**Hand-over note: rolling toy quadcopter**

The customer sells its own brand of radio toys through toy chains. It wants a palm-sized, remote-controlled quadcopter in a cage, for children from eight. It should fly indoors, roll along floors and climb walls without harm to its rotors. Planned volume is 200,000 a year.

**What it must do**
- Fly for 4.2 minutes (0.07 h) on a charge, from a 3.7 V supply, at a mean draw of 10 W.
- Roll at about 1 m/s on a smooth floor.
- Survive falls from 1.5 m onto tiles.
- Show the child which end is the front, also in a dim room.
- Cut the power within 0.2 s when a rotor is blocked.

**Limits**
- No more than 110 mm in length, width or height, to suit the existing gift box.
- No more than 30 g ready to fly.
- Living rooms, 5 to 35 °C, up to 80 % humidity.
- Toy safety to EN 71-1 and EN IEC 62115.

**What it must work with**
- The customer's USB charging lead, which has a BT2.0 two-pole battery connector, 2 mm pitch.
- Its 2.4 GHz hand transmitter, at 25 m indoors.
- The user must be able to change the battery without tools.

**Cost**
The aim is 5.50 euros ex works, without transmitter, charging lead and packaging.

**Who makes it**
The customer's plant has injection moulding, blow moulding, die casting, stamping, wire forming, turning, die cutting, ultrasonic welding, pad printing, a circuit board line and hand assembly benches. It makes its own moulds. Its suppliers cover motors, gears, bearings, batteries, connectors, springs, fasteners, and stock in metal, plastic and composite.

## Design

## What flying and rolling ask for

At the 30 g limit, hovering takes 7.5 g of thrust from each of four rotors. Climbing a wall takes more, because part of the thrust presses the toy against the wall. I aim for 10 g a rotor. At an estimated 27 g all-up, that gives 40 / 27 = 1.5 times the weight.

A fall from 1.5 m brings 0.027 kg × 9.81 × 1.5 m = 0.40 J, on any side.

## Letting the body stay level while the cage rolls

| Option | Result |
|---|---|
| Cage fixed to the body | The rotors turn over with the cage, so it can't roll under thrust |
| Cage driven by two more motors | Two 1.76 g motors bring 27 g to 30.5 g, over the limit before any gearing |
| Free sphere, 110 mm | Stands on one point and can tip sideways |
| Free drum on a crosswise axle | Stands on two rims and needs no drive; chosen |

The body pitches, and the level part of its thrust pulls the drum along. Little pull is needed. With friction of 0.2 under the body's 0.214 N, the hubs drag 0.2 × 0.214 N × 1.125 mm = 0.05 mN m, or 1 mN at the rim. At 10° of pitch, 10 g of total thrust gives 0.098 N × sin 10° = 17 mN.

At 1 m/s a 100 mm wheel turns at 191 rpm, and a 2.25 mm pin rubs at only 0.02 m/s. Plain plastic hubs will do, and the cost aim rules out ball bearings.

## Four rotors inside 100 mm

The motors stand on a 40.5 mm square. Propellers of 36 mm leave 4.5 mm between neighbours; 40 mm ones would leave 0.5 mm. The tips clear the cage by over 4 mm at any pitch of the body.

Each motor is a stock coreless 6 × 15 mm type with the propeller pressed on its 0.8 mm shaft. Full throttle needs 0.5 mN m at 35,000 rpm, about 1.8 W. The motor stalls at 2 mN m, so it works at a quarter of that. Its own sintered bushes carry the shaft.

The frame must hold the stall torque: 2 mN m / 3 mm = 0.67 N of grip on the can. Damp nylon swells, so a plain bore could lose that grip. Two crush ribs stand 0.15 mm into the can's space and press it against the far wall. A ledge carries the motor from below, and two hooks reach 0.55 mm over its top against the thrust.

## A light cage, and what falls ask of it

Two domed wheels are joined by six rods on a 96 mm circle. Under 1 N at mid-span, a 1 mm carbon rod 41.4 mm long bends 0.25 mm (FL³/48EI, 120 GPa). Damp nylon at 1 GPa would need 3.3 mm diameter to match it, and six such rods weigh about 2.4 g against 0.3 g.

Each wheel has six spokes, 1.4 × 1.2 mm, which flare where they meet the rim. The rods end in glued caps with split arrowheads that snap through the rim.

The axle is 1.6 mm hard-drawn stainless wire, in two halves. A single bar would have only friction to centre the body. Each half is pressed 10 mm deep against a solid middle in the frame, which also takes endwise knocks. In a fall on a hub end the sleeve's split tip lands first, as it stands 1.4 mm outside the hub; whether tip and frame bear 0.40 J is still to be worked out. When rolling at the mass limit, a hub carries at most 0.15 N at 32 mm from the frame: 4.7 N mm / 0.40 mm³ = 12 MPa.

In a fall on the rims, the wire reaches 1,000 MPa at 12.6 N per hub. It has then bent 2.2 mm and stored 14 mJ. The two halves take a small part of 0.40 J, so the spokes must flex for the rest. For the body's share alone they would have to give at least (0.214 N × 1.5 m − 0.03 J) / 25.2 N = 12 mm, and the blade tips have little more than 4 mm. Stiffer spokes would only pass the blow to the wire and the sleeves' pins, so the frame needs stops on all sides that meet the rims before the wire yields or a blade touches; their reach, flex and mass are still to be set.

An acetal sleeve on each axle end forms the running pin. Its shoulder and barbs leave the wheel 0.6 mm of end float.

## Cell, balance and current

| Cell | Flight at 10 W | Toy's mass |
|---|---|---|
| 150 mAh | 3.3 min | Light, but too short |
| 200 mAh | 0.74 Wh / 10 W = 4.4 min | 27 g |
| 300 mAh | 6.7 min | 29.9 g, almost at the limit |

I take 200 mAh. The cell lies in the belly, which puts the body's centre of mass an estimated 1.7 mm below the axle, so the body rights itself. Hub friction can still hold it about 8° off level: 0.05 mN m against 0.214 N × 1.7 mm = 0.36 mN m.

The cell slides in from the tail against a stop, and a sprung tongue catches it with a square face 0.8 mm high. A sloping face would let go at one push. To free the cell, a finger holds down the pad at the tongue's end, with about 2 N, while a thumb reaches the cell through a window in the floor and slides it out.

Four motors draw 3.4 A at full throttle; the BT2.0 plug bears 9 A. The small slide switch bears only 0.3 A, so it feeds the electronics while motor current goes past it. One stalled motor raises the total from 3.4 to about 5.6 A. A 10 mΩ shunt shows this as 34 against 56 mV; the processor reads it and shuts all motors off.

The two white headlights face away from a child behind the toy, so the control board carries a red light at its tail edge, beside the switch. At 5 mA and an estimated 20 mcd it brings 0.02 cd / (3 m)² = 0.002 lux to an eye 3 m behind, about twice what a signal lamp needs even in daylight.

## Pieces and how they are made

At 200,000 a year, a 15,000 euro mould adds under 8 cents a toy in its first year, so the plastic pieces are moulded.

| Piece | Material | Process | What it asks of the shape |
|---|---|---|---|
| Frame | PA6 | Injection moulding | Hooks and ledge on different sides of each cup; slides for the axle bores |
| Canopy | ABS | Injection moulding | Openings that run out at the seam |
| Belly shell | ABS | Injection moulding | One slide for the nose windows |
| Wheels | PA6 | Injection moulding | Parting along the domed spokes |
| Rod caps | PA6 | Injection moulding | One slide |
| Hub sleeves | Acetal | Injection moulding | One slide; walls of 0.8 mm |
| Propellers, two of each hand | PA6 | Injection moulding | Three flats that grip the shaft |
| Half axles | Stainless steel 304 | Cut wire, pointed and knurled | Both ends alike |
| Control board | FR4 | Etched and reflowed | Edge notches for the motor leads |
| Foam pad | Foam | Die cutting | Flat outline |

Motors, cell, connectors, switch, lights, carbon rods and five 1.4 × 5 mm screws are bought.

## Leads without plugs

Two 0.5 mm wires leave each motor at the bottom, climb a duct beside the cup and follow a 1.2 mm groove in the arm. They rise through a notch in the board's edge and are soldered from above. The cost aim decides this: plugs for four motors and two lights would add six connector pairs.

A 30 mm wire, about a quarter wave at 2.4 GHz, lies under the plastic canopy as the aerial. No wire crosses the cage's joint.

## Building and repairing it

1. Press the half axles into the frame, then the sleeves onto them.
2. Push in the motors, lay their wires and glue in the headlights.
3. Fit the tested board with its switch, tail light and battery socket, drive two screws and solder the leads.
4. Stick on the foam pad, close the shells and drive three screws.
5. Slide in and plug in the cell.
6. Press on the propellers, backing each motor through its open cup.
7. Glue the caps on the rods and snap the rods into one wheel. Snap that wheel on its sleeve, then fit the other wheel.

The user changes the cell by hand. A new motor needs soldering, and taking a wheel off means pinching seven barbed heads.

## Check against the brief

| Target | Verdict |
|---|---|
| 110 mm in length, width or height | Met: 100 mm diameter, 94 mm over the sleeve tips |
| 30 g | Not shown yet: an estimated 27 g as drawn, and the guards and stops must keep within the other 3 g |
| 3.7 V, 10 W mean | Voltage met; mean power to be tested |
| 4.2 min flight | Not shown: 4.4 min uses the whole nominal charge, and 4.2 min needs 0.70 of its 0.74 Wh. The cell's discharge curve at 2.7 A must confirm that, also at 5 °C, or a larger cell must share the 3 g left for guards and stops |
| Roll at 1 m/s, climb walls | To be tested; depends on 10 g a rotor |
| Falls from 1.5 m | Not met on the rims, where the wire would stay bent; not shown on the hub ends; to be tested with the stops |
| 5 to 35 °C, 80 % humidity | To be tested, above all the motors' grip |
| Front visible | Met in daylight: orange front propellers against black rear ones. To be tested in a dim room, where two white headlights mark the nose and a red light the tail |
| Blocked rotor, 0.2 s | To be tested; firmware aims at 0.1 s |
| EN 71-1, EN IEC 62115 | Not met as drawn, since a finger reaches the blades; to be tested with the rotor guards and the cell catch |
| BT2.0 charging lead | Connector type met: the cell's plug has two poles at 2 mm pitch. The customer must still give the lead's polarity and its charging current, which has to suit 200 mAh |
| Customer's 2.4 GHz transmitter, 25 m | Range to be tested; the radio can't be matched until the customer gives the transmitter's protocol |
| Battery change without tools | To be tested: plug, catch and thumb window need no tool, but a child must manage catch and window together, and the test house must allow it |
| 200,000 a year | Processes suit it; capacity not shown: mould cavities and assembly time are to be worked out, above all for 2.4 million rod caps |
| 5.50 euros | Not costed; served by the undriven cage, plain hubs, snap joints and soldered leads |

Weak spots remain. The cage keeps walls off the rotors, but a finger fits between rods 48 mm apart. Each rotor needs a guard that clips to the frame once the canopy is on and keeps a child's finger off the blades; its gaps, mass, effect on the balance, loss of thrust and room within the cage have to be worked out. The test house must say whether a cell this small may come out without a tool, though its catch asks for two separate movements at once; the belly shell's mould isn't cut before it does. The hubs are unsealed, and the sleeves' barbs strain about 4.6 % when a wheel goes on. Drag with hair and dust in the hubs must be measured, and the strain held against the chosen acetal's limit; if it is too high, the barbs must shrink.

Open points, not yet in the model that follows:

- Rotor guards and stops for falls: no moulds are cut before these are settled.

design.py (build123d, millimetres) builds the pieces and their assembly, and ends with product, the parts list, where each made piece names the folder of its shop programs. Its other words: bodies: what moves as one, the first standing still; joins: how the copies of a body hold; joints: a tree, each at 0 in the pose drawn; holds_by: the pair that keeps a setting, or hand, or load; stops: copies that meet at the end of a range; rolls: how it runs on the floor; cables: drawn only; order: each copy with the way it comes from, and how far; show: about six seconds of the product at work; along: threaded on before the wire is fixed; yearly: how many are made in a year; spec: the ratings, loads, sizes and flows of such a product; drives: what moves each axis; balances: it walks, flies, swims or balances. Part 1 of 2:

FILE: design.py
"""Toy quadcopter that hangs on an axle inside a rolling cage. The nose points to -y; body heights count from the axle."""
import functools
import math

from build123d import *


DRAFT = 1
SLIGHT_DRAFT = 0.55
PLAY = 0.15  # under barbs and hooks, and beside the socket, the arms and the axle collars

# Wheel
WHEEL_D = 100
AXLE_HEIGHT = WHEEL_D / 2
RIM_X = 24.5  # outer face of a rim, from the middle
RIM_W, RIM_T, RIM_ROUND = 2, 1.5, 0.55
RODS, ROD_CIRCLE = 6, 48
CAGE_ANGLE = 16  # of the first rod, from the top toward the nose
PAD_R, PAD_HALF, PAD_RUNOUT, PAD_BLEND = 45.4, 4.5, 10, 6  # the rim widens inward at each rod
DOME_DEPTH, DOME_FLAT, DOME_R = 20.5, 20.6, 25.5  # centre line of a spoke: flat, then an arc down to the rim
SPOKE_W, SPOKE_T, SPOKE_ROUND, SPOKE_BLEND = 1.4, 1.2, 0.5, 1.4
# Height, width, thickness and outward shift of the flared foot by which a spoke grows out of the rim
FOOT_ROWS = [(-1.4, 4.6, 1.5, 0.3), (-RIM_T / 2, 6, 2.5, 0.3), (0, 4.2, 1.8, 0.05), (0.8, 2.6, 1.55, 0), (1.6, 1.95, 1.45, 0), (2.4, 1.55, 1.3, 0), (3.2, 1, 0.9, 0)]
RING_R, HUB_R = 25.8, 4.6
ROD_BOSS_D, HUB_BOSS_D, HUB_BLEND = 3.5, 4, 0.7
BOSS_LENGTH = 3.2  # of the hole that an arrowhead snaps through
SNAP_HOLE, HUB_HOLE = 2, 2.4
HUB_DIMPLE_D, HUB_DIMPLE = 3.8, 0.5
HUB_SEAT = DOME_DEPTH + SPOKE_T / 2 - HUB_DIMPLE

# Rod caps, hub sleeves, rods and axle
BARB, BARB_LAND, HEAD_L = 0.3, 0.3, 1.6
HEAD_TAPER = [(0.95, 0.15, 0.15), (HEAD_L, 0.4, 0.45)]  # height, and how far the head has drawn in at its barbs and beside them; it is oval, so that it is round when closed
SPLIT_ROOT_W, SPLIT_W, SPLIT_TIP_W, SPLIT_ROUND = 0.65, 0.85, 1.2, 0.3  # the legs stay 0.25 apart while the barbs pass
CAP_D, CAP_L, CAP_COLLAR_D, COLLAR_T, CAP_PLAY = 2.4, 3.4, 3.3, 0.8, 0.1
ROD_D, ROD_GLUE, CAP_FLOOR = 1, 0.15, 0.6
ROD_L = 2 * (RIM_X - BOSS_LENGTH - CAP_FLOOR)
SLEEVE_D, SLEEVE_L, SLEEVE_FLOOR = 3.2, 7.5, 0.8
HUB_PLAY, HUB_FLOAT, JOURNAL_SOLID = 0.15, 0.6, 1  # the wheel turns on the sleeve's pin, between its shoulder and its barbs
SLEEVE_X = RIM_X + HUB_SEAT - BOSS_LENGTH - HUB_FLOAT / 2
AXLE_D, AXLE_CHAMFER = 1.6, 0.3
AXLE_STOP = 1.5  # the axle is two halves, each pressed home against the solid middle of the frame
AXLE_L = SLEEVE_X - SLEEVE_FLOOR - AXLE_STOP
AXLE_BORE, KNURL_FROM, KNURL_TO = AXLE_D - 0.02, 1, 6  # a knurl at each end bites into frame and sleeve

# Coreless motor 6 x 15
MOTOR_PITCH = 40.5
MOTOR_REACH = MOTOR_PITCH / math.sqrt(2)
MOTOR_D, MOTOR_L, MOTOR_TOP = 6, 15, 8
MOTOR_NOSE_D, MOTOR_NOSE_H = 2.2, 0.5
SHAFT_D, SHAFT_OUT = 0.8, 4.5
CAN_WALL, STEM_BORE, STEM_L = 0.35, 1.6, 11  # the stem carries the magnet and both bushes
MAGNET_D, MAGNET_L, BUSH_L = 4.3, 9.5, 1.2
COIL_D, COIL_BORE, COIL_FROM, COIL_TO = 5.1, 4.6, 1.5, 12.2
COMMUTATOR_D, COMMUTATOR_L, END_CAP_L = 1.5, 1.6, 2.2
# Rotors: name, direction of the arm from +x, angle of the blades, hand (1 is anticlockwise from above)
ROTORS = [("front right", 225, -48, 1), ("front left", 315, 44, -1), ("rear left", 45, -51, 1), ("rear right", 135, 56, -1)]

# Propeller, from the underside of its hub
PROP_Z = 8.8
PROP_STEM_D, PROP_HUB_D, PROP_STEM_H, PROP_H = 2.9, 3.2, 2, 6.1
PROP_BORE, PROP_GRIP, PROP_BORE_DEPTH = 0.86, 0.7, MOTOR_TOP + SHAFT_OUT - PROP_Z  # three flats crush on the 0.8 shaft and spare the hub
PROP_LEAD_IN = 0.3
BLADE_Z, BLADE_T, BLADE_EDGE = 3.5, 0.8, 0.5
# radius, chord in plan, blade angle
BLADE_ROWS = [(1, 2, 28), (3, 3.4, 28), (5, 4.6, 25), (7, 5.5, 22), (9, 6, 20), (11, 6, 18), (13, 5.8, 17), (15, 5.3, 16), (17, 4.6, 15), (19, 3.6, 15)]
PROP_D, TIP_L, TIP_W = 36, 2.6, 5.4

# Frame
DECK_Z, DECK_T = -3.5, 0.8
DECK_TOP, FRAME_PARTING = DECK_Z + DECK_T, DECK_Z + DECK_T / 2
DECK_HALF, DECK_FRONT, DECK_REAR = 9.2, -12.6, 11.4
RIB = 0.8
ARM_W, ARM_BOTTOM, ARM_TOP, ARM_ROOT, GROOVE_W, GROOVE_FROM = 2.8, -4, -1, 12, 1.2, 3.2
CUP_D, CUP_BOTTOM, CUP_LIP, CUP_THROAT = 7.7, -8.8, 5, 0.6  # round a 6 mm can
PRONG_W, PRONG_TIP_W, PRONG_TOP, HOOK, HOOK_LAND = 2.8, 2, 10, 0.5, 0.4
CUP_WINDOW_W, CUP_WINDOW_TOP = 2.4, -3.4
LEDGE_FROM, LEDGE_T, SHUT_OFF = 2, 0.9, 3
CRUSH_RIB_D, CRUSH_RIBS = 0.6, (135, 225)  # these run up to the throat, and press the can against the far wall
CRUSH = 0.15  # the ribs stand so far into the can, and spring the cup open at its duct, so that a damp, warm cup still takes the motor's torque
CRUSH_CREST = MOTOR_D / 2 - CRUSH
THROAT_FLOOR, THROAT_FROM, THROAT_LEAD_IN = CUP_THROAT - 0.3, 1.6, (0.2, 0.9)
MOTOR_SEAT, HOOK_SEAT = MOTOR_TOP - MOTOR_L, MOTOR_TOP + PLAY
CUP_BORE = MOTOR_D - 0.1  # the prongs and the slotted wall spring against the can
DUCT_W, DUCT_END, DUCT_BORE_W, DUCT_BORE_END = 3.2, 5.5, 1.6, 4.6
POST_W, POST_FROM, COLLAR_D, COLLAR_TO = 3.6, 7, 3, 11.5
BRIDGE_SLOT = (16.6, 1.4, 1.9)  # cores the bridge under the axle
BOSS_D, PILOT_D, PILOT_DEPTH = 2.9, 1.1, 4.7
FORK_Y, FORK_FROM, FORK_TO, FORK_BOTTOM = -15.3, 2.65, 6.8, -6.5
CRADLE_FROM, CRADLE_TO, CRADLE_WALL, CRADLE_STOP_FROM = 9.3, 15.5, 0.9, 1.9
SPAR_FROM, SPAR_TO, SPAR_TOP, SLEEPER_X = 5.8, 11.5, 0.3, 2
SKID_X, SKID_L, SKID_H = 5.6, 21, 0.7  # the cell slides on these when a thumb presses it up

# Board, switch, lights, cell, plug and screws
BOARD_Z, BOARD_T, BOARD_ROUND = 1.9, 0.8, 0.6
BOARD_TOP = BOARD_Z + BOARD_T
BOARD_OUTLINE = [(6.8, -13.3), (9, -11), (9, 12.9), (5.7, 12.9), (5.7, 16.8)]
BOARD_SCREWS, BOARD_HOLE = [(-6.7, -4.3), (6.7, 4.3)], 1.6
SWITCH_SIZE, SWITCH_X, SWITCH_Y, SWITCH_TRAVEL = (6.7, 2.6, 1.4), -1.2, 14.9, 1.5  # C&K PCM12; its lever stands out of the tail
LEVER_W, LEVER_T, LEVER_OUT, SLIDER = 1.3, 0.8, 1.5, (3.6, 1.4, 0.8)
LED_X, LED_Z, LED_D, LED_DOME, LED_BASE, LED_PITCH = 4.2, -6.5, 1.6, 1, (3.2, 0.8, 1.6), 2.5  # 1206 package with a dome
TAIL_LED_SIZE, TAIL_LED_X = (1.6, 1.1, 0.6), 4.3  # shines backward from the board's tail edge, beside the switch
CELL_SIZE, CELL_ROUND, CELL_FOLD = (18, 22, 7), 2.2, 1.5  # the bare pouch
CELL_TAB, CELL_LONGEST = (15, 2, 4.5), 24.5  # its taped protection board, and the longest that the whole pack comes
CELL_FRONT = -13.5  # here the cell balances the body on the axle
CELL_END = CELL_FRONT + CELL_SIZE[1] + CELL_TAB[1]
FOAM_SIZE, FOAM_ROUND, FOAM_Y = (8, 8, 1.5), 1, -6
SOCKET_SIZE, SOCKET_FLANGE, PLUG_PITCH = (6.4, 8, 4), (7.8, 0.8), 2  # housings of a BT2.0 battery connector, without its solid 1 mm pins
PLUG_NOSE, PLUG_GRIP, PLUG_KEY, PLUG_RIDGE = (5, 5, 2.4), (5.8, 7, 3), (1, 0.4), (0.2, 0.6, 1.4)  # ridge: height, width and pitch
SOCKET_SEAT = BOARD_Z - 0.05 - SOCKET_SIZE[2]  # the bare underside of the board shuts the socket in
PLUG_Z = SOCKET_SEAT + SOCKET_SIZE[2] / 2
SCREW_D, SCREW_L, SCREW_HEAD_D, SCREW_HEAD_H, SCREW_CLEAR = 1.4, 5, 2.7, 1.16, 1.6
THIN_WIRE, POWER_WIRE = 0.5, 1.2
WIRE_BEND = 3 * THIN_WIRE
MOTOR_PAD_REACH, MOTOR_PAD_PITCH, WIRE_NOTCH_D = 10, 1.6, 1.8
WIRE_NOTCH_REACH = MOTOR_PAD_REACH + 2 * WIRE_BEND
POWER_PAD_Y, LED_PAD_Y, AERIAL_PAD = 3.9, -12.2, (7.6, -3.2)
AERIAL_Z, AERIAL_FRONT = 5, -11

# Shells
WALL = 1
SEAM_Z, SEAM_SLOPE = -2.6, 2.5
SEAM = Plane((0, 0, SEAM_Z)).rotated((SEAM_SLOPE, 0, 0))
SIDE = [(0, -17.9), (6.8, -16.8), (12.4, -13.4), (12.7, -6), (11.6, -1), (11, 12)]  # half the plan, from the nose
CANOPY_TAIL = [(12.1, 20), (3.5, 16.5)]
BELLY_TAIL = [(11, 24)]
CORNER_R, CANOPY_FOOT, CANOPY_ABOVE, CANOPY_ROUND = 1.4, -4.5, 9, 0.6
# y, height of the crown, half width and height of the crease, height of the shoulder at EAVE_X
ROOF_ROWS = [(-19, 2.8, 8.2, 1.7, 0), (-15, 5.7, 8.2, 4.7, 2.3), (-11, 7.2, 8.4, 6.5, 3.7), (-7, 7.8, 8.7, 7, 3.6), (-3, 8, 9.2, 6.8, 3.1), (1, 7.9, 9.3, 6.5, 2.7),
             (5, 7.5, 9.3, 6.2, 2.4), (9, 6.9, 9.4, 5.9, 2.3), (13, 6.1, 9.5, 5.4, 2.4), (17, 5.2, 9.3, 4.9, 3), (21, 4.3, 9, 4.1, 3.2)]
EAVE_X, SHOULDER_BULGE, CREASE_R = 13.4, 0.2, 3
RELIEF = 0.3
PANEL = [(0, -13.6), (4.7, -11.8), (7.1, -2), (8.8, -0.4), (8.8, 17), (3.5, 15.4)]
PANEL_POCKET = [(0, -10), (3.4, -9), (5.4, -1), (7, 0.6), (7, 9.4), (3.4, 9.4), (3.4, 14.8)]  # keeps the wall even
SPINE = [(0, -3.6), (2.4, 3), (2.4, 14.4)]
CHEEK = [(6.6, -15.9), (8.6, -11.8), (9.6, -6), (9.9, 0.7), (10.6, 1.3), (10.2, 13), (9.9, 13), (9.8, 1.6), (6.5, -1.5), (4.3, -11.6)]  # a low terrace that runs out in a strake
DIMPLE_Y, DIMPLE_D, DIMPLE_DEPTH = 0.6, 2, 0.4  # sinks the gate's scar in the spine
CHEVRONS, CHEVRON_W, CHEVRON_SWEEP = [(-14.7, 5), (-15.8, 5.5), (-16.9, 6)], 0.6, 21  # y of the point and half the span; ribs on the nose
EYE_SLOT = [(1.6, -8.6), (3.1, -8.2), (4.2, -3.6), (6.1, 0.2), (6.2, 3), (3, -2.4)]
TAIL_WINDOW = [(4.6, 10.1), (7.4, 10.1), (8, 12.6), (5.3, 12.6)]
FINS, FIN_W, FIN_L, FIN_H = [(2.4, 14.2, 7.2), (10.5, 17, 6.2)], 1.3, 3.8, 2.2  # x, y and height of the tip
AXLE_SLOT_W, AXLE_SLOT_TOP = COLLAR_D + 2 * PLAY, 3
TAIL_OPENING_W, TAIL_OPENING_TOP = 11.8, 4.2
NOSE_SCREW, TAIL_SCREWS, LUG_T = (0, -16), [(-7.8, 16), (7.8, 16)], 1.1
SHELL_SCREWS = [NOSE_SCREW, *TAIL_SCREWS]
SHELL_BOSS_D, SHELL_PILOT_DEPTHS = 3.1, (7.2, 6.3, 6.3)  # cored up to the roof
NOTCH_FROM, NOTCHES = 9.7, [(-10.9, 3), (10.5, 5.3)]  # y and length; the side walls end square at the arms
BELLY_Z, BILGE_W, BILGE_H, CHIN, NOSE_RAKE = -12.5, 3.5, 3.6, 2, 3
BAY_END, BAY_HALF, EAR_FROM, EAR_END = 13.3, 9.4, 6.1, 17.8
BAY_MOUTH = Plane((0, BAY_END, SEAM_Z), z_dir=(0, 1, -math.tan(math.radians(3))))
TAIL_PROFILE = [(12.8, -13), (16.2, -9), (EAR_END, -4)]
TONGUE_W, TONGUE_ROOT, TONGUE_SLIT = 6, 1.5, 1.2
CATCH_H, CATCH_LAND, CATCH_RAMP, CATCH_PAD = 0.8, 0.3, 1.5, 4  # the sprung catch behind the cell; its square face holds until a finger presses down the pad at its end
THUMB_WINDOW, THUMB_Y = (9, 10), -6  # through this the cell is pushed out
SCOOP_HALF, SCOOP_TOP, SCOOP_RAKE = 6.3, (-17.5, -4.3), 24  # the middle of the chin is raked back from this y and height
GROOVE_D, NOSE_WINDOW, NOSE_WINDOW_X, NOSE_WINDOW_Z = 3, (2.2, 3), 3.8, -7.2
CELL_STOP = (2.4, 0.7, 10)  # the flat that the cell meets
FLOOR_Z = BELLY_Z + WALL
FAR = 60
UP = (Align.CENTER, Align.CENTER, Align.MIN)
DOWN = (Align.CENTER, Align.CENTER, Align.MAX)


def tan(degrees):
    return math.tan(math.radians(degrees))


def mirrored(half):
    """The whole outline from its +x half."""
    return [*half, *((-x, y) for x, y in half[::-1] if x)]


def both_sides(outline):
    return [outline, [(-x, y) for x, y in outline[::-1]]]


def inset(outline, by):
    """An anticlockwise outline with every side moved inward."""
    corners = [Vector(p) for p in outline]
    normals = [Vector(0, 0, 1).cross(b - a).normalized() for a, b in zip(corners, corners[1:] + corners[:1])]
    moved = [p + (m + n) * by / (1 + m.dot(n)) for p, m, n in zip(corners, normals[-1:] + normals, normals)]
    return [(p.X, p.Y) for p in moved]


def seam_height(y):
    return SEAM_Z + y * tan(SEAM_SLOPE)


def screw_seat(y):
    """Height at which the head of a shell screw bears."""
    return seam_height(y) - LUG_T


def prism(outline, bottom, top, taper=0):
    with BuildPart() as column:
        with BuildSketch(Plane.XY.offset(bottom)):
            Polygon(*outline, align=None)
        extrude(amount=top - bottom, dir=(0, 0, 1), taper=taper)
    return column.part


def drafted_both_ways(sketch, parting, bottom, top):
    """A sketch raised and sunk from the parting, each way with draft."""
    with BuildPart() as column:
        face = Pos(0, 0, parting) * sketch
        extrude(face, amount=top - parting, taper=SLIGHT_DRAFT)
        extrude(face, amount=bottom - parting, taper=SLIGHT_DRAFT)
    return column.part


# Cage

def dome_reach(z, lift=0):
    """Radius of the spokes' centre surface, grown by lift, at a height over the rim."""
    return DOME_FLAT + math.sqrt((DOME_R + lift) ** 2 - (z + DOME_R - DOME_DEPTH) ** 2)


def dome(lift, bottom):
    """All that lies under the spokes' centre surface, grown by lift."""
    foot = (dome_reach(bottom, lift), bottom)
    with BuildPart() as cup:
        with BuildSketch(Plane.XZ):
            with BuildLine():
                Polyline(foot, (0, bottom), (0, DOME_DEPTH + lift), (DOME_FLAT, DOME_DEPTH + lift))
                RadiusArc((DOME_FLAT, DOME_DEPTH + lift), foot, DOME_R + lift)
            make_face()
        revolve(axis=Axis.Z)
    return cup.part


def spoke_web():
    """Hub, six spokes and the small ring, cut from the dome and rounded."""
    foot = RIM_ROUND + 0.1 - RIM_T
    with BuildPart() as web:
        with BuildSketch(Plane.XY.offset(-RIM_T)) as pattern:
            Circle(RING_R + SPOKE_W / 2)
            Circle(RING_R - SPOKE_W / 2, mode=Mode.SUBTRACT)
            Circle(HUB_R)
            with PolarLocations(WHEEL_D / 4, RODS):
                Rectangle(WHEEL_D / 2, SPOKE_W)
            fillet([v for v in pattern.vertices() if math.hypot(v.X, v.Y) < PAD_R], SPOKE_BLEND)
        extrude(amount=DOME_R)
        add(dome(SPOKE_T / 2, foot), mode=Mode.INTERSECT)
        add(dome(-SPOKE_T / 2, foot - 1), mode=Mode.SUBTRACT)
        skins = web.faces().filter_by(lambda f: f.geom_type == GeomType.REVOLUTION or f.geom_type == GeomType.PLANE and f.center().Z > DOME_DEPTH - SPOKE_T and abs(f.normal_at().Z) > 0.99)
        borders = [e for skin in skins for e in skin.edges() if e.center().Z > foot + 0.01]
        fillet([e for e in borders if sum(e.is_same(other) for other in borders) == 1], SPOKE_ROUND)
    return web.part


def spoke_foot():
    with BuildPart() as foot:
        for z, width, thickness, shift in FOOT_ROWS:
            with BuildSketch(Plane.XY.offset(z)), Locations((dome_reach(z) + shift, 0)):
                Ellipse(thickness / 2, width / 2)
        loft()
    return foot.part


def make_wheel():
    inner = WHEEL_D / 2 - RIM_W
    runout = math.sqrt(inner ** 2 - PAD_RUNOUT ** 2)
    with BuildPart() as wheel:
        with BuildSketch(Plane.XY.offset(-RIM_T)):
            Circle(WHEEL_D / 2)
            with BuildSketch(mode=Mode.PRIVATE) as opening:
                Circle(inner)
                with PolarLocations(0, RODS):
                    Polygon((PAD_R, PAD_HALF), (PAD_R, -PAD_HALF), (runout, -PAD_RUNOUT), (WHEEL_D, 0), (runout, PAD_RUNOUT), align=None, mode=Mode.SUBTRACT)
                fillet(opening.vertices(), PAD_BLEND)
            add(opening.sketch, mode=Mode.SUBTRACT)
        extrude(amount=RIM_T)
        fillet(wheel.edges().filter_by(Plane.XY), RIM_ROUND)
        add(spoke_web())
        with PolarLocations(0, RODS):
            add(spoke_foot())
        with Locations((0, 0, -BOSS_LENGTH)), PolarLocations(ROD_CIRCLE, RODS):
            Cylinder(ROD_BOSS_D / 2, BOSS_LENGTH - RIM_T / 2, align=UP)
        with Locations((0, 0, HUB_SEAT - BOSS_LENGTH)):
            Cylinder(HUB_BOSS_D / 2, BOSS_LENGTH, align=UP)
        with Locations((0, 0, DOME_DEPTH - SPOKE_T / 2)):
            Cone(HUB_BOSS_D / 2, HUB_BOSS_D / 2 + HUB_BLEND, HUB_BLEND, align=DOWN)
        with Locations((0, 0, HUB_SEAT)):
            Cone(HUB_DIMPLE_D / 2 - 0.2, HUB_DIMPLE_D / 2 + 0.2, 2 * HUB_DIMPLE, align=UP, mode=Mode.SUBTRACT)
        for hole, faces in ((HUB_HOLE, [Pos(0, 0, HUB_SEAT)]), (SNAP_HOLE, PolarLocations(ROD_CIRCLE, RODS).locations)):
            with Locations(*faces), Locations((0, 0, -BOSS_LENGTH)):
                Cylinder(hole / 2, BOSS_LENGTH + 0.1, align=UP, mode=Mode.SUBTRACT)
                Cone(hole / 2 + 0.15, hole / 2, 0.3, align=UP, mode=Mode.SUBTRACT)
    return wheel.part


def blind_socket(outside, length, bore, floor):
    """A socket below z = 0, with a lead-in at its mouth."""
    with BuildPart() as socket:
        with BuildSketch(Plane.XZ):
            Polygon((0, -floor), (bore / 2, -floor), (bore / 2, 0.3 - length), (bore / 2 + 0.12, -length), (outside / 2 - 0.1, -length), (outside / 2, 0.1 - length),
                    (outside / 2, 0), (0, 0), align=None)
        revolve(axis=Axis.Z)
    return socket.part


def arrowhead(hole, play, length, solid):
    """A pin on z = 0 that snaps through a hole: its barbs stand at length, and it is split down to solid."""
    with BuildPart() as pin:
        Cylinder((hole - play) / 2, length, align=UP)
        for z, across, beside in [(0, 0, 0), (BARB_LAND, 0, 0), *HEAD_TAPER]:
            with BuildSketch(Plane.XY.offset(length + z)):
                Ellipse(hole / 2 + BARB - across, hole / 2 - beside)
        loft(ruled=True)
        with BuildSketch(Plane.XZ) as slit:
            Polygon(*mirrored([(SPLIT_ROOT_W / 2, solid), (SPLIT_W / 2, length), (SPLIT_TIP_W / 2, length + HEAD_L)]), align=None)
            fillet(slit.vertices().group_by(Axis.Y)[0], SPLIT_ROUND)
        extrude(amount=hole, both=True, mode=Mode.SUBTRACT)
    return pin.part


def make_rod_cap():
    with BuildPart() as cap:
        add(blind_socket(CAP_D, CAP_L, ROD_D + ROD_GLUE, CAP_FLOOR))
        add(ring(CAP_COLLAR_D, CAP_D, 0, COLLAR_T))
        add(arrowhead(SNAP_HOLE, CAP_PLAY, BOSS_LENGTH + PLAY, 0))
    return cap.part


def make_hub_sleeve():
    with BuildPart() as sleeve:
        add(blind_socket(SLEEVE_D, SLEEVE_L, AXLE_BORE, SLEEVE_FLOOR))
        add(arrowhead(HUB_HOLE, HUB_PLAY, BOSS_LENGTH + HUB_FLOAT, JOURNAL_SOLID))
    return sleeve.part


def make_cage_rod():
    with BuildPart() as rod:
        Cylinder(ROD_D / 2, ROD_L)
    return rod.part


def make_axle():
    # Both ends are alike, with a rolled knurl 1.7 over its teeth; drawn plain
    with BuildPart() as axle:
        Cylinder(AXLE_D / 2, AXLE_L)
        chamfer(axle.edges().filter_by(GeomType.CIRCLE), AXLE_CHAMFER)
    return axle.part


# Rotors

def blade():
    """One flat-bottomed blade along +x; its leading edge is the high one, at +y."""
    with BuildPart() as wing:
        for radius, chord, angle in BLADE_ROWS:
            half, rise = chord / 2, chord / 2 * tan(angle)
            lead, trail = BLADE_Z + rise - BLADE_EDGE / 2, BLADE_Z - rise - BLADE_EDGE / 2
            with BuildSketch(Plane.YZ.offset(radius)):
                with BuildLine():
                    Polyline((-half, trail + BLADE_EDGE), (-half, trail), (half, lead), (half, lead + BLADE_EDGE))
                    ThreePointArc((half, lead + BLADE_EDGE), (0, (lead + trail) / 2 + BLADE_T), (-half, trail + BLADE_EDGE))
                make_face()
        loft()
        with BuildSketch(), Locations((PROP_D / 2 - TIP_L, 0)):
            Rectangle(2 * TIP_L, 2 * TIP_W, align=(Align.MIN, Align.CENTER))
            Ellipse(TIP_L, TIP_W / 2, mode=Mode.SUBTRACT)
        extrude(amount=PROP_H, mode=Mode.SUBTRACT)
    return wing.part


def make_anticlockwise_propeller():
    hub, shoulder = PROP_HUB_D / 2, PROP_H - PROP_HUB_D / 2
    with BuildPart() as propeller:
        with BuildSketch(Plane.XZ):
            with BuildLine():
                Polyline((0, PROP_H), (0, 0), (PROP_STEM_D / 2 - 0.05, 0), (PROP_STEM_D / 2, PROP_STEM_H), (hub, PROP_STEM_H + 0.3), (hub, shoulder))
                RadiusArc((hub, shoulder), (0, PROP_H), -hub)
            make_face()
        revolve(axis=Axis.Z)
        with PolarLocations(0, 2):
            add(blade())
        with BuildSketch():
            Circle(PROP_BORE / 2)
            RegularPolygon(PROP_GRIP / 2, 3, major_radius=False, mode=Mode.INTERSECT)
        extrude(amount=PROP_BORE_DEPTH, mode=Mode.SUBTRACT)
        Cone(PROP_GRIP / 2 + PROP_LEAD_IN - 0.05, PROP_GRIP / 2 - 0.05, 1.5 * PROP_LEAD_IN, align=UP, mode=Mode.SUBTRACT)
    return propeller.part


def make_clockwise_propeller():
    with BuildPart() as propeller:
        add(make_anticlockwise_propeller())
        mirror(about=Plane.XZ, mode=Mode.REPLACE)
    return propeller.part


def ring(outside, bore, top, length):
    with BuildPart() as tube:
        with Locations((0, 0, top)):
            Cylinder(outside / 2, length, align=DOWN)
            Cylinder(bore / 2, length, align=DOWN, mode=Mode.SUBTRACT)
    return tube.part


def make_motor_can():
    with BuildPart() as can:
        Cylinder(MOTOR_D / 2, MOTOR_L, align=DOWN)
        fillet(can.edges().group_by(Axis.Z)[-1], 0.25)
        with Locations((0, 0, -CAN_WALL)):
            Cylinder(MOTOR_D / 2 - CAN_WALL, MOTOR_L, align=DOWN, mode=Mode.SUBTRACT)
        with Locations((0, 0, MOTOR_NOSE_H)):
            Cylinder(MOTOR_NOSE_D / 2, MOTOR_NOSE_H + STEM_L, align=DOWN)
        Hole(STEM_BORE / 2)
    return can.part


def make_motor_magnet():
    return ring(MAGNET_D, MOTOR_NOSE_D, MAGNET_L - STEM_L, MAGNET_L)


def make_motor_bush():
    return ring(STEM_BORE, SHAFT_D + 0.04, 0, BUSH_L)


def make_motor_end_cap():
    with BuildPart() as cap:
        with Locations((0, 0, -MOTOR_L)):
            Cylinder(MOTOR_D / 2 - CAN_WALL, END_CAP_L, align=UP)
        with Locations((0, 0, RIB - MOTOR_L)):
            Cylinder(MAGNET_D / 2, END_CAP_L, align=UP, mode=Mode.SUBTRACT)
            with GridLocations(COMMUTATOR_D + 0.4, 0, 2, 1):
                Box(0.3, MAGNET_D, 1.1, align=UP)  # brushes
    return cap.part


def make_motor_shaft():
    with BuildPart() as shaft:
        with Locations((0, 0, SHAFT_OUT)):
            Cylinder(SHAFT_D / 2, SHAFT_OUT + MOTOR_L - RIB - 0.05, align=DOWN)
        chamfer(shaft.edges().filter_by(GeomType.CIRCLE), 0.1)
    return shaft.part


def make_motor_winding():
    with BuildPart() as winding:
        add(ring(COIL_D, COIL_BORE, -COIL_FROM, COIL_TO - COIL_FROM))
        add(ring(COIL_BORE, SHAFT_D, RIB - COIL_TO, RIB))
        add(ring(COMMUTATOR_D, SHAFT_D, -COIL_TO, COMMUTATOR_L))
    return winding.part


# Frame

def over_ledge():
    """The wedge of a cup's bore that lies on and above its ledge; +x points away from the body."""
    with BuildPart() as wedge:
        with BuildSketch(Plane.XZ):
            Polygon((LEDGE_FROM, MOTOR_SEAT - LEDGE_T), (CUP_D, MOTOR_SEAT - LEDGE_T), (CUP_D, HOOK_SEAT), (LEDGE_FROM - MOTOR_L * tan(SHUT_OFF), HOOK_SEAT), (LEDGE_FROM, MOTOR_SEAT), align=None)
        extrude(amount=CUP_D, both=True)
    return wedge.part


def cup_bore():
    """The bore that narrows up to the hooks, and the wire duct beside it."""
    depth = HOOK_SEAT - CUP_BOTTOM
    with BuildPart() as bore:
        with Locations((0, 0, HOOK_SEAT)):
            Cone(CUP_BORE / 2 + depth * tan(SLIGHT_DRAFT), CUP_BORE / 2, depth, align=DOWN)
        add(prism([(-DUCT_BORE_END, -DUCT_BORE_W / 2), (0, -DUCT_BORE_W / 2), (0, DUCT_BORE_W / 2), (-DUCT_BORE_END, DUCT_BORE_W / 2)], CUP_BOTTOM, CUP_THROAT + RIB, SLIGHT_DRAFT))
        add(over_ledge(), mode=Mode.SUBTRACT)
    return bore.part


def ledge_well():
    """The rest of the bore, which widens upward from the ledge."""
    with BuildPart() as well:
        with Locations((0, 0, MOTOR_SEAT)):
            Cone(CUP_BORE / 2, CUP_BORE / 2 + MOTOR_L * tan(SLIGHT_DRAFT), HOOK_SEAT - MOTOR_SEAT, align=UP)
        add(over_ledge(), mode=Mode.INTERSECT)
    return well.part


def throat_well():
    """The inner side of a cup's bore above its crush ribs, which widens upward as their lead-in."""
    wider, high = THROAT_LEAD_IN
    bore, start = CUP_BORE / 2, THROAT_FLOOR - high
    with BuildPart() as well:
        with BuildSketch(Plane.XZ):
            Polygon((0, start), (CRUSH_CREST, start), (bore + wider, THROAT_FLOOR), (bore + wider + 0.1, HOOK_SEAT), (0, HOOK_SEAT), align=None)
        revolve(axis=Axis.Z)
        split(bisect_by=Plane((-THROAT_FROM, 0, start), z_dir=(-1, 0, tan(DRAFT))))
    return well.part


def motor_cup():
    """A slotted cup with a ledge under the motor and two hooked prongs over it."""
    bore = CUP_BORE / 2
    with BuildPart() as cup:
        with BuildSketch(mode=Mode.PRIVATE) as barrel:
            Circle(CUP_D / 2)
        add(drafted_both_ways(barrel.sketch, FRAME_PARTING, CUP_BOTTOM, PRONG_TOP))
        with BuildSketch(Plane.XZ):
            Polygon((-CUP_D, THROAT_FLOOR), (-PRONG_W / 2, THROAT_FLOOR), (-PRONG_TIP_W / 2, PRONG_TOP), (PRONG_TIP_W / 2, PRONG_TOP), (PRONG_W / 2 - 0.1, CUP_LIP), (CUP_D, CUP_LIP),
                    (CUP_D, FAR), (-CUP_D, FAR), align=None)
        extrude(amount=CUP_D, both=True, mode=Mode.SUBTRACT)
        with BuildSketch(mode=Mode.PRIVATE) as duct:
            with Locations((-DUCT_END / 2, 0)):
                Rectangle(DUCT_END, DUCT_W)
        add(drafted_both_ways(duct.sketch, FRAME_PARTING, CUP_BOTTOM, CUP_THROAT))
        add(cup_bore(), mode=Mode.SUBTRACT)
        add(ledge_well(), mode=Mode.SUBTRACT)
        with BuildSketch(Plane.XZ):
            Polygon((0, HOOK_SEAT), (bore - HOOK, HOOK_SEAT), (bore - HOOK, HOOK_SEAT + HOOK_LAND), (bore + 0.2, PRONG_TOP), (0, PRONG_TOP), align=None)
        revolve(axis=Axis.Z, mode=Mode.SUBTRACT)
        with BuildSketch(Plane.XZ):
            with Locations((0, CUP_BOTTOM)):
                Trapezoid(CUP_WINDOW_W + 0.2, CUP_WINDOW_TOP - CUP_BOTTOM, 90 - DRAFT, align=(Align.CENTER, Align.MIN))
        extrude(amount=CUP_D, both=True, mode=Mode.SUBTRACT)
        with Locations(*[Rot(0, 0, way) * Pos(CRUSH_CREST + CRUSH_RIB_D / 2, 0, CUP_BOTTOM) for way in CRUSH_RIBS]):
            Cylinder(CRUSH_RIB_D / 2, THROAT_FLOOR - CUP_BOTTOM, align=UP)
        add(throat_well(), mode=Mode.SUBTRACT)
    return cup.part


def arm_places(reach):
    return [Rot(0, 0, way) * Pos(reach, 0, 0) for _, way, _, _ in ROTORS]


def wall_pair(x0, x1, y0, y1, top):
    """A drafted block on the deck, and its twin on the other side."""
    return [prism(outline, DECK_TOP, top, SLIGHT_DRAFT) for outline in both_sides([(x0, y0), (x1, y0), (x1, y1), (x0, y1)])]


def bridge_slot():
    return prism([(sx * BRIDGE_SLOT[0] / 2, sy * BRIDGE_SLOT[1] / 2) for sx, sy in ((-1, -1), (1, -1), (1, 1), (-1, 1))], DECK_Z - SKID_H, DECK_Z + BRIDGE_SLOT[2], SLIGHT_DRAFT)


def make_frame():
    arm = MOTOR_REACH - DUCT_BORE_END - ARM_ROOT
    on_arm = (Align.MIN, Align.CENTER, Align.MIN)
    cheek, spar, stop = SOCKET_SIZE[0] / 2 + PLAY, SOCKET_FLANGE[0] / 2 + PLAY, CRADLE_FROM - SOCKET_FLANGE[1] - PLAY
    with BuildPart() as frame:
        with BuildSketch(Plane.XY.offset(DECK_Z)):
            with Locations((0, (DECK_FRONT + DECK_REAR) / 2)):
                RectangleRounded(2 * DECK_HALF, DECK_REAR - DECK_FRONT, 1)
            Polygon(*mirrored([(spar + 2 * CRADLE_WALL, CRADLE_FROM), (cheek + CRADLE_WALL + PLAY, CRADLE_TO + PLAY)]), align=None)
        extrude(amount=DECK_T)
        with Locations((0, (DECK_FRONT + DECK_REAR) / 2, DECK_Z)), GridLocations(2 * SKID_X, 0, 2, 1):
            Box(RIB, SKID_L, SKID_H, align=DOWN)
        # Rails along the deck, and four grooved arms that cross on it, with their cups
        with Locations((0, 0, DECK_TOP)), GridLocations(2 * DECK_HALF - RIB, 0, 2, 1):
            Box(RIB, 2 * ARM_ROOT * math.sqrt(0.5), ARM_TOP - DECK_TOP, align=UP)
        with Locations(*arm_places(ARM_ROOT)), Locations((0, 0, ARM_BOTTOM)):
            Box(arm - RIB / 2, ARM_W, ARM_TOP - ARM_BOTTOM, align=on_arm)
        with Locations(*arm_places(0)), Locations((0, 0, DECK_TOP)):
            Box(ARM_ROOT, ARM_W, ARM_TOP - DECK_TOP, align=on_arm)
        with Locations(*arm_places(MOTOR_REACH)):
            add(motor_cup())
        with Locations(*arm_places(GROOVE_FROM)), Locations((0, 0, DECK_TOP)):
            Box(ARM_ROOT + arm + RIB / 2 - GROOVE_FROM, GROOVE_W, FAR, align=on_arm, mode=Mode.SUBTRACT)
        # Axle posts with their collars, and the bridge between them; each half axle has one unbroken blind bore
        add(wall_pair(POST_FROM, DECK_HALF, -POST_W / 2, POST_W / 2, BOARD_Z))
        with BuildSketch(Plane.YZ):
            with BuildLine():
                Polyline((-COLLAR_D / 2, 0), (-COLLAR_D / 2 - 0.05, DECK_TOP), (COLLAR_D / 2 + 0.05, DECK_TOP), (COLLAR_D / 2, 0))
                RadiusArc((COLLAR_D / 2, 0), (-COLLAR_D / 2, 0), -COLLAR_D / 2)
            make_face()
        extrude(amount=POST_FROM + 0.5, both=True)
        add(bridge_slot(), mode=Mode.SUBTRACT)
        with Locations(Rot(0, 90, 0), Rot(0, -90, 0)), Locations((0, 0, COLLAR_TO)):
            Cylinder(COLLAR_D / 2, COLLAR_TO - DECK_HALF + 1, align=DOWN)
            Cylinder(AXLE_BORE / 2, COLLAR_TO - AXLE_STOP, align=DOWN, mode=Mode.SUBTRACT)
            Cone(AXLE_BORE / 2, AXLE_D / 2 + 0.1, 0.3, align=DOWN, mode=Mode.SUBTRACT)
        # Board bosses
        with BuildSketch(Plane.XY.offset(DECK_TOP)):
            with Locations(*BOARD_SCREWS):
                Circle(BOSS_D / 2)
        extrude(amount=BOARD_Z - DECK_TOP, taper=SLIGHT_DRAFT)
        with Locations(*[(x + math.copysign(BOSS_D / 2, x), y + math.copysign(0.6, y), DECK_TOP) for x, y in BOARD_SCREWS]):
            Box(1.2, 3.2, ARM_TOP - DECK_TOP, align=UP)  # web to the rail and the arm
        with Locations(*[(x, y, BOARD_Z) for x, y in BOARD_SCREWS]):
            Hole(PILOT_D / 2, PILOT_DEPTH)
            Cone(PILOT_D / 2, SCREW_D / 2, 0.3, align=DOWN, mode=Mode.SUBTRACT)
        # Cradle of the socket: it lies on two sleepers, the cheeks take the pull on its flange, the stops take the push, and spars tie both to the arms
        add(wall_pair(SLEEPER_X, SLEEPER_X + RIB, stop - PLAY, CRADLE_TO, SOCKET_SEAT))
        add(wall_pair(cheek, cheek + CRADLE_WALL, CRADLE_FROM, CRADLE_TO, BOARD_Z))
        add(wall_pair(CRADLE_STOP_FROM, cheek + CRADLE_WALL, stop - CRADLE_WALL, stop, BOARD_Z))
        add(wall_pair(spar, spar + CRADLE_WALL, SPAR_FROM, SPAR_TO, SPAR_TOP))
        # A fork for each headlight, on a stay from the deck
        for stay in both_sides([(FORK_TO - 1, FORK_Y + RIB / 2), (FORK_TO, FORK_Y + RIB / 2), (FORK_TO, DECK_FRONT + 1), (FORK_TO - 1, DECK_FRONT + 1)]):
            add(prism(stay, ARM_BOTTOM, DECK_TOP))
        with BuildSketch(Plane.XZ.offset(-FORK_Y - RIB)):
            for fork in both_sides([(FORK_FROM, DECK_TOP), (FORK_FROM, FORK_BOTTOM), (2 * LED_X - FORK_FROM, FORK_BOTTOM), (FORK_TO, ARM_BOTTOM), (FORK_TO, DECK_TOP)]):
                Polygon(*fork, align=None)
            with Locations((-LED_X, LED_Z - LED_D), (LED_X, LED_Z - LED_D)):
                SlotCenterToCenter(2 * LED_D, LED_D + 0.2, rotation=90, mode=Mode.SUBTRACT)
        extrude(amount=RIB)
    return frame.part


# Shells

@functools.cache
def roof(lift):
    """All that lies under the canopy's top skin, grown by lift."""
    with BuildPart() as under:
        for k, (y, crown, crease_x, crease_z, eave) in enumerate(ROOF_ROWS):
            before, after = ROOF_ROWS[max(k - 1, 0)], ROOF_ROWS[min(k + 1, len(ROOF_ROWS) - 1)]
            rise = lift * math.hypot(1, (after[1] - before[1]) / (after[0] - before[0]))
            crease, edge = Vector(crease_x + 0.4 * lift, crease_z + rise), Vector(EAVE_X, eave + 1.5 * rise)
            bulge = (crease + edge) / 2 + Vector(0, SHOULDER_BULGE)
            left = [Vector(-p.X, p.Y) for p in (crease, bulge, edge)]
            with BuildSketch(Plane.XZ.offset(-y)) as section:
                with BuildLine():
                    ThreePointArc(left[0], (0, crown + rise), crease)
                    ThreePointArc(crease, bulge, edge)
                    Polyline(edge, (EAVE_X, BELLY_Z), (-EAVE_X, BELLY_Z), left[2])
                    ThreePointArc(*left[::-1])
                make_face()
                fillet(section.vertices().group_by(Axis.Y)[-1], CREASE_R + lift)
        loft()
    return under.part


def under_roof(outline, lift):
    with BuildPart() as patch:
        add(prism(outline, 0, FAR))
        add(roof(lift), mode=Mode.INTERSECT)
    return patch.part


def canopy_body(depth):
    """The canopy's plain form, depth under its skin."""
    with BuildPart() as form:
        for z in (CANOPY_FOOT, CANOPY_ABOVE):
            with BuildSketch(Plane.XY.offset(z)) as plan:
                Polygon(*inset(mirrored(SIDE + CANOPY_TAIL), depth + (z - SEAM_Z) * tan(DRAFT)), align=None)
                fillet(plan.vertices(), CORNER_R - depth / 2)
        loft(ruled=True)
        add(roof(-depth), mode=Mode.INTERSECT)
    return form.part


def arm_notches(side):
    """The room of the four arms where they cross the seam; side 1 runs out upward, -1 downward."""
    with BuildPart() as notches:
        with Locations(*arm_places(MOTOR_REACH - 11)), Locations((0, 0, ARM_BOTTOM if side > 0 else ARM_TOP)):
            Box(9, ARM_W + 2 * PLAY, 6, align=UP if side > 0 else DOWN)
        for y, length in NOTCHES:
            with Locations((0, y, ARM_BOTTOM if side > 0 else ARM_TOP)), GridLocations(2 * NOTCH_FROM + 4, 0, 2, 1):
                Box(4, length, 6, align=UP if side > 0 else DOWN)
    return notches.part


def canopy_openings():
    """Axle slots and the tail opening, which run out at the seam."""
    with BuildPart() as openings:
        with BuildSketch(Plane.YZ.offset(DECK_HALF)) as slot:
            with Locations((0, CANOPY_FOOT)):
                Trapezoid(AXLE_SLOT_W + 0.15, AXLE_SLOT_TOP - CANOPY_FOOT, 90 - DRAFT, align=(Align.CENTER, Align.MIN))
            fillet(slot.vertices().group_by(Axis.Y)[-1], 1)
        extrude(amount=5)
        mirror(about=Plane.YZ)
        with BuildSketch(Plane.XZ.offset(-14)):
            with Locations((0, CANOPY_FOOT)):
                Trapezoid(TAIL_OPENING_W + 0.3, TAIL_OPENING_TOP - CANOPY_FOOT, 90 - DRAFT, align=(Align.CENTER, Align.MIN))
        extrude(amount=-5)
    return openings.part


def dimple_floor():
    crown = min(ROOF_ROWS, key=lambda row: abs(row[0] - DIMPLE_Y))[1]
    return (0, DIMPLE_Y, crown + 2 * RELIEF - DIMPLE_DEPTH)


def make_canopy():
    with BuildPart() as canopy:
        add(canopy_body(0))
        walls = canopy.faces().filter_by(lambda f: abs(f.normal_at().Z) < 0.05)
        fillet([e for e in walls.edges() if min(v.Z for v in e.vertices()) > 0], CANOPY_ROUND)
        add(under_roof(mirrored(PANEL), RELIEF))
        add(under_roof(mirrored(SPINE), 2 * RELIEF))
        for cheek in both_sides(CHEEK):
            add(under_roof(cheek, RELIEF / 2))
        for y, half in CHEVRONS:
            end = y + half * tan(CHEVRON_SWEEP)
            add(under_roof(mirrored([(0, y), (half, end), (half, end + CHEVRON_W), (0, y + CHEVRON_W)]), RELIEF))
        for x, y, tip in FINS:
            for side in (-1, 1):
                for drop, size in ((FIN_H, 1), (FIN_H / 2, 0.8), (0.3, 0.5), (0, 0.25)):
                    with BuildSketch(Plane.XY.offset(tip - drop)):
                        with Locations((side * x, y + (1 - size) * FIN_L / 4)):
                            Ellipse(FIN_W / 2 * math.sqrt(size), FIN_L / 2 * size)
                loft(ruled=True)
        with Locations(dimple_floor()):
            Cone(DIMPLE_D / 2 - DIMPLE_DEPTH, DIMPLE_D / 2 + DIMPLE_DEPTH, 2 * DIMPLE_DEPTH, align=UP, mode=Mode.SUBTRACT)
        add(canopy_body(WALL), mode=Mode.SUBTRACT)
        add(under_roof(mirrored(PANEL_POCKET), RELIEF - WALL), mode=Mode.SUBTRACT)
        # Screw bosses, each tied to the nearest wall
        with BuildPart(mode=Mode.PRIVATE) as bosses:
            with BuildSketch(Plane.XY.offset(CANOPY_FOOT)):
                for x, y in SHELL_SCREWS:
                    with Locations((x, y)):
                        Circle(SHELL_BOSS_D / 2)
                    with Locations((x, y + math.copysign(BOSS_D / 2, y))):
                        Rectangle(1.6, BOSS_D)
            extrude(amount=CANOPY_ABOVE - CANOPY_FOOT, taper=-SLIGHT_DRAFT)
            add(canopy_body(WALL / 2), mode=Mode.INTERSECT)
        add(bosses.part)
        for (x, y), depth in zip(SHELL_SCREWS, SHELL_PILOT_DEPTHS):
            with Locations((x, y, seam_height(y) - 0.2)):
                Cone(PILOT_D / 2 + 0.02, PILOT_D / 2 + 0.02 - depth * tan(SLIGHT_DRAFT), depth, align=UP, mode=Mode.SUBTRACT)
                Cone(SCREW_D / 2 + 0.1, PILOT_D / 2, 0.5, align=UP, mode=Mode.SUBTRACT)
        for window in both_sides(EYE_SLOT) + both_sides(TAIL_WINDOW):
            add(prism(window, 0, FAR), mode=Mode.SUBTRACT)
        add(canopy_openings(), mode=Mode.SUBTRACT)
        add(arm_notches(-1), mode=Mode.SUBTRACT)
        split(bisect_by=SEAM, keep=Keep.TOP)
    return canopy.part


@functools.cache
def hull(depth):
    """The belly's plain form, depth under its skin: drafted sides, a raked nose and a round bilge."""
    plan = inset(mirrored(SIDE + BELLY_TAIL), depth)
    half, nose, tail = max(x for x, _ in plan), plan[0][1], max(y for _, y in plan)
    turn = BELLY_Z + BILGE_H
    levels = [(turn * k / 6 + 1 - k / 6, 0) for k in range(7)]
    levels += [(turn - (BILGE_H - depth) * math.sin(math.radians(a)) / math.sin(math.radians(80)), 1 - math.cos(math.radians(a))) for a in (20, 40, 60, 80)]
    with BuildPart() as form:
        for z, curl in levels:
            narrow = (SEAM_Z - z) * tan(1.5 * DRAFT) + (BILGE_W - depth) * curl
            short = (seam_height(nose) - z) * tan(NOSE_RAKE) + (CHIN - depth) * curl
            with BuildSketch(Plane.XY.offset(z)) as level:
                Polygon(*[(x * (1 - narrow / half), y + short * (tail - y) / (tail - nose)) for x, y in plan], align=None)
                fillet(level.vertices(), CORNER_R - depth / 2)
        loft()
    return form.part


def chin_scoop(grow):
    """What is raked away under the nose, between its cheeks."""
    rake = Plane((0, *SCOOP_TOP), z_dir=(0, 1, tan(SCOOP_RAKE))).offset(grow)
    with BuildPart() as scoop:
        with BuildSketch(Plane.XZ):
            Polygon(*mirrored([(SCOOP_HALF + grow + 0.3, BELLY_Z - 1), (SCOOP_HALF + grow, 2)]), align=None)
        extrude(amount=FAR)
        split(bisect_by=rake, keep=Keep.BOTTOM)
    return scoop.part


def belly_room(depth):
    """The room for the frame and the cell, which ends at the tail's ears."""
    with BuildPart() as room:
        add(hull(depth))
        add(chin_scoop(depth), mode=Mode.SUBTRACT)
        split(bisect_by=BAY_MOUTH, keep=Keep.BOTTOM)
    return room.part


def nose_groove(grow, top):
    """The recess in which the nose screw's head lies; it is open to the front and below."""
    x, y = NOSE_SCREW
    with BuildPart() as groove:
        with BuildSketch(Plane.XY.offset(top)):
            with Locations((x, y - GROOVE_D)):
                SlotCenterToCenter(2 * GROOVE_D, GROOVE_D + 2 * grow, rotation=90)
        extrude(amount=BELLY_Z - 1 - top, taper=-SLIGHT_DRAFT)
    return groove.part


def nose_windows():
    with BuildPart() as windows:
        with BuildSketch(Plane.XZ.offset(0.5 - CELL_FRONT)):
            with Locations((-NOSE_WINDOW_X, NOSE_WINDOW_Z), (NOSE_WINDOW_X, NOSE_WINDOW_Z)):
                RectangleRounded(*NOSE_WINDOW, 0.4)
        extrude(amount=6)
    return windows.part


def make_belly_shell():
    ear = screw_seat(TAIL_SCREWS[0][1])
    with BuildPart() as belly:
        add(hull(0))
        with BuildSketch(Plane.YZ):
            with BuildLine():
                ThreePointArc(*TAIL_PROFILE)
                Polyline(TAIL_PROFILE[-1], (EAR_END + 0.2, 2), (FAR, 2), (FAR, TAIL_PROFILE[0][1]), TAIL_PROFILE[0])
            make_face()
        extrude(amount=EAVE_X, both=True, mode=Mode.SUBTRACT)
        add(chin_scoop(0), mode=Mode.SUBTRACT)
        add(belly_room(WALL), mode=Mode.SUBTRACT)
        # The open tail, with an ear for a screw at each side
        with BuildPart(mode=Mode.PRIVATE) as bay:
            with BuildSketch(Plane.XZ):
                Polygon(*mirrored([(BAY_HALF + 0.15, BELLY_Z - 1), (BAY_HALF, ear), (EAR_FROM, ear), (EAR_FROM, 2)]), align=None)
            extrude(amount=-FAR)
            split(bisect_by=BAY_MOUTH, keep=Keep.TOP)
        add(bay.part, mode=Mode.SUBTRACT)
        # A tongue of the floor, whose catch springs up behind the cell
        with Locations((0, TONGUE_ROOT, BELLY_Z - 1)), GridLocations(TONGUE_W + TONGUE_SLIT, 0, 2, 1):
            Box(TONGUE_SLIT, FAR / 4, WALL + 2, align=(Align.CENTER, Align.MIN, Align.MIN), mode=Mode.SUBTRACT)
        with BuildSketch(Plane.YZ):
            foot = CELL_FRONT + CELL_LONGEST
            crest = foot + CATCH_H * tan(DRAFT)
            tip = crest + CATCH_LAND + CATCH_RAMP
            Polygon((foot - 1, BELLY_Z), (tip + CATCH_PAD, BELLY_Z), (tip + CATCH_PAD, FLOOR_Z - 0.1), (tip, FLOOR_Z - 0.1), (crest + CATCH_LAND, FLOOR_Z + CATCH_H), (crest, FLOOR_Z + CATCH_H), (foot, FLOOR_Z),
                    (foot - 1, FLOOR_Z), align=None)
        extrude(amount=TONGUE_W / 2, both=True)
        with BuildSketch(Plane.XY.offset(BELLY_Z)), Locations((0, THUMB_Y)):
            RectangleRounded(*THUMB_WINDOW, 2.5)
        extrude(amount=2 * WALL, mode=Mode.SUBTRACT)
        # Wall round the nose screw's groove, with the flat that stops the cell
        with BuildPart(mode=Mode.PRIVATE) as fittings:
            add(nose_groove(WALL - 0.15, 0))
            with Locations((0, CELL_FRONT, BELLY_Z)):
                Box(*CELL_STOP, align=(Align.CENTER, Align.MAX, Align.MIN))
            add(belly_room(WALL / 2), mode=Mode.INTERSECT)
        add(fittings.part)
        add(nose_groove(0, screw_seat(NOSE_SCREW[1])), mode=Mode.SUBTRACT)
        with Locations(*[(x, y, screw_seat(y) - 0.1) for x, y in SHELL_SCREWS]):
            Cylinder(SCREW_CLEAR / 2, 2 * LUG_T, align=UP, mode=Mode.SUBTRACT)
        add(nose_windows(), mode=Mode.SUBTRACT)
        add(arm_notches(1), mode=Mode.SUBTRACT)
        split(bisect_by=SEAM, keep=Keep.BOTTOM)
    return belly.part


# Electrics and fasteners

def make_control_board():
    with BuildPart() as board:
        with BuildSketch() as outline:
            Polygon(*mirrored(BOARD_OUTLINE), align=None)
            fillet(outline.vertices(), BOARD_ROUND)
            with Locations(*BOARD_SCREWS):
                Circle(BOARD_HOLE / 2, mode=Mode.SUBTRACT)
            with Locations(*arm_places(WIRE_NOTCH_REACH)):
                Circle(WIRE_NOTCH_D / 2, mode=Mode.SUBTRACT)
        extrude(amount=BOARD_T)
    return board.part


def make_power_switch():
    with BuildPart() as case:
        Box(*SWITCH_SIZE, align=UP)
        with Locations((0, 0, SWITCH_SIZE[2] / 2)):
            Box(SLIDER[0] + SWITCH_TRAVEL, SLIDER[1] + 0.1, SLIDER[2] + 0.1, mode=Mode.SUBTRACT)
            with Locations((0, SWITCH_SIZE[1] / 2)):
                Box(LEVER_W + SWITCH_TRAVEL + 0.2, SWITCH_SIZE[1], LEVER_T + 0.1, mode=Mode.SUBTRACT)
    return case.part

def make_switch_slider():
    with BuildPart() as slider:
        Box(*SLIDER)
        Box(LEVER_W, SWITCH_SIZE[1] / 2 + LEVER_OUT, LEVER_T, align=(Align.CENTER, Align.MIN, Align.CENTER))
    return slider.part


def make_headlight():
    with BuildPart() as led:
        with Locations(Rot(90, 0, 0)):
            Cylinder(LED_D / 2, LED_DOME, align=UP)
        fillet(led.edges().group_by(Axis.Y)[0], LED_D / 2 - 0.1)
        Box(*LED_BASE, align=(Align.CENTER, Align.MIN, Align.CENTER))
    return led.part


def make_tail_light():
    with BuildPart() as led:
        Box(*TAIL_LED_SIZE, align=(Align.CENTER, Align.MAX, Align.MIN))
    return led.part


def make_cell():
    """The pouch runs from its folded end on y = 0 to the taped protection board."""
    with BuildPart() as cell:
        with BuildSketch(Plane.XZ):
            with Locations((0, CELL_SIZE[2] / 2)):
                RectangleRounded(CELL_SIZE[0], CELL_SIZE[2], CELL_ROUND)
        extrude(amount=-CELL_SIZE[1])
        fillet(cell.edges().group_by(Axis.Y)[0], CELL_FOLD)
        with BuildSketch(Plane.XZ.offset(-CELL_SIZE[1])):
            with Locations((0, CELL_TAB[2] / 2)):
                RectangleRounded(CELL_TAB[0], CELL_TAB[2], 1)
        extrude(amount=-CELL_TAB[1])
    return cell.part


def make_foam_pad():
    with BuildPart() as pad:
        with BuildSketch():
            RectangleRounded(*FOAM_SIZE[:2], FOAM_ROUND)
        extrude(amount=FOAM_SIZE[2])
    return pad.part


def plug_nose(shrink):
    """The keyed part of the plug that enters the socket; their faces meet on y = 0."""
    with BuildPart() as nose:
        Box(PLUG_NOSE[0] - shrink, PLUG_NOSE[1], PLUG_NOSE[2] - shrink, align=(Align.CENTER, Align.MAX, Align.CENTER))
        with Locations((0, 0, PLUG_NOSE[2] / 2)):
            Box(PLUG_KEY[0], PLUG_NOSE[1], 2 * PLUG_KEY[1], align=(Align.CENTER, Align.MAX, Align.CENTER))
    return nose.part


def make_battery_socket():
    with BuildPart() as socket:
        Box(*SOCKET_SIZE, align=(Align.CENTER, Align.MAX, Align.CENTER))
        with Locations((0, -SOCKET_SIZE[1], 0)):
            Box(*SOCKET_FLANGE, SOCKET_SIZE[2], align=(Align.CENTER, Align.MAX, Align.CENTER))
        add(plug_nose(0.02), mode=Mode.SUBTRACT)
    return socket.part


def make_battery_plug():
    with BuildPart() as plug:
        Box(*PLUG_GRIP, align=(Align.CENTER, Align.MIN, Align.CENTER))
        with Locations((0, PLUG_GRIP[1] / 4, PLUG_GRIP[2] / 2)), GridLocations(PLUG_PITCH, 0, 2, 1):
            Box(0.9, 1.4, 1, mode=Mode.SUBTRACT)  # windows of the contacts' barbs
        high, wide, pitch = PLUG_RIDGE
        with Locations((0, PLUG_GRIP[1] - pitch - wide / 2, 0)), GridLocations(0, pitch, 1, 3):
            Box(PLUG_GRIP[0] + 2 * high, wide, PLUG_GRIP[2] + 2 * high)
        add(plug_nose(0))
    return plug.part


def make_screw():
    with BuildPart() as screw:
        with BuildSketch(Plane.XZ):
            Polygon((0, -SCREW_L), (0.15, -SCREW_L), (SCREW_D / 2, 0.8 * SCREW_D - SCREW_L), (SCREW_D / 2, 0), (SCREW_HEAD_D / 2, 0), (SCREW_HEAD_D / 2, 0.6 * SCREW_HEAD_H),
                    (0.35 * SCREW_HEAD_D, SCREW_HEAD_H), (0, SCREW_HEAD_H), align=None)
        revolve(axis=Axis.Z)
        with Locations((0, 0, SCREW_HEAD_H)), PolarLocations(0, 2, angular_range=180):
            Box(SCREW_D, 0.35, 0.6, align=DOWN, mode=Mode.SUBTRACT)
    return screw.part


BODY = Pos(0, 0, AXLE_HEIGHT)
AXLE_SIDES = [BODY * Rot(0, side * 90, 0) for side in (-1, 1)]
CAGE_SIDES = [BODY * Rot(CAGE_ANGLE, 0, 0) * Rot(0, side * 90, 0) for side in (-1, 1)]
MOTORS = [BODY * place * Pos(0, 0, MOTOR_TOP) for place in arm_places(MOTOR_REACH)]
PROPELLERS = [motor * Pos(0, 0, PROP_Z - MOTOR_TOP) * Rot(0, 0, angle - way) for motor, (_, way, angle, _) in zip(MOTORS, ROTORS)]
SWITCH = BODY * Pos(SWITCH_X, SWITCH_Y, BOARD_TOP)
SOCKET = BODY * Pos(0, CRADLE_FROM + SOCKET_SIZE[1], PLUG_Z)
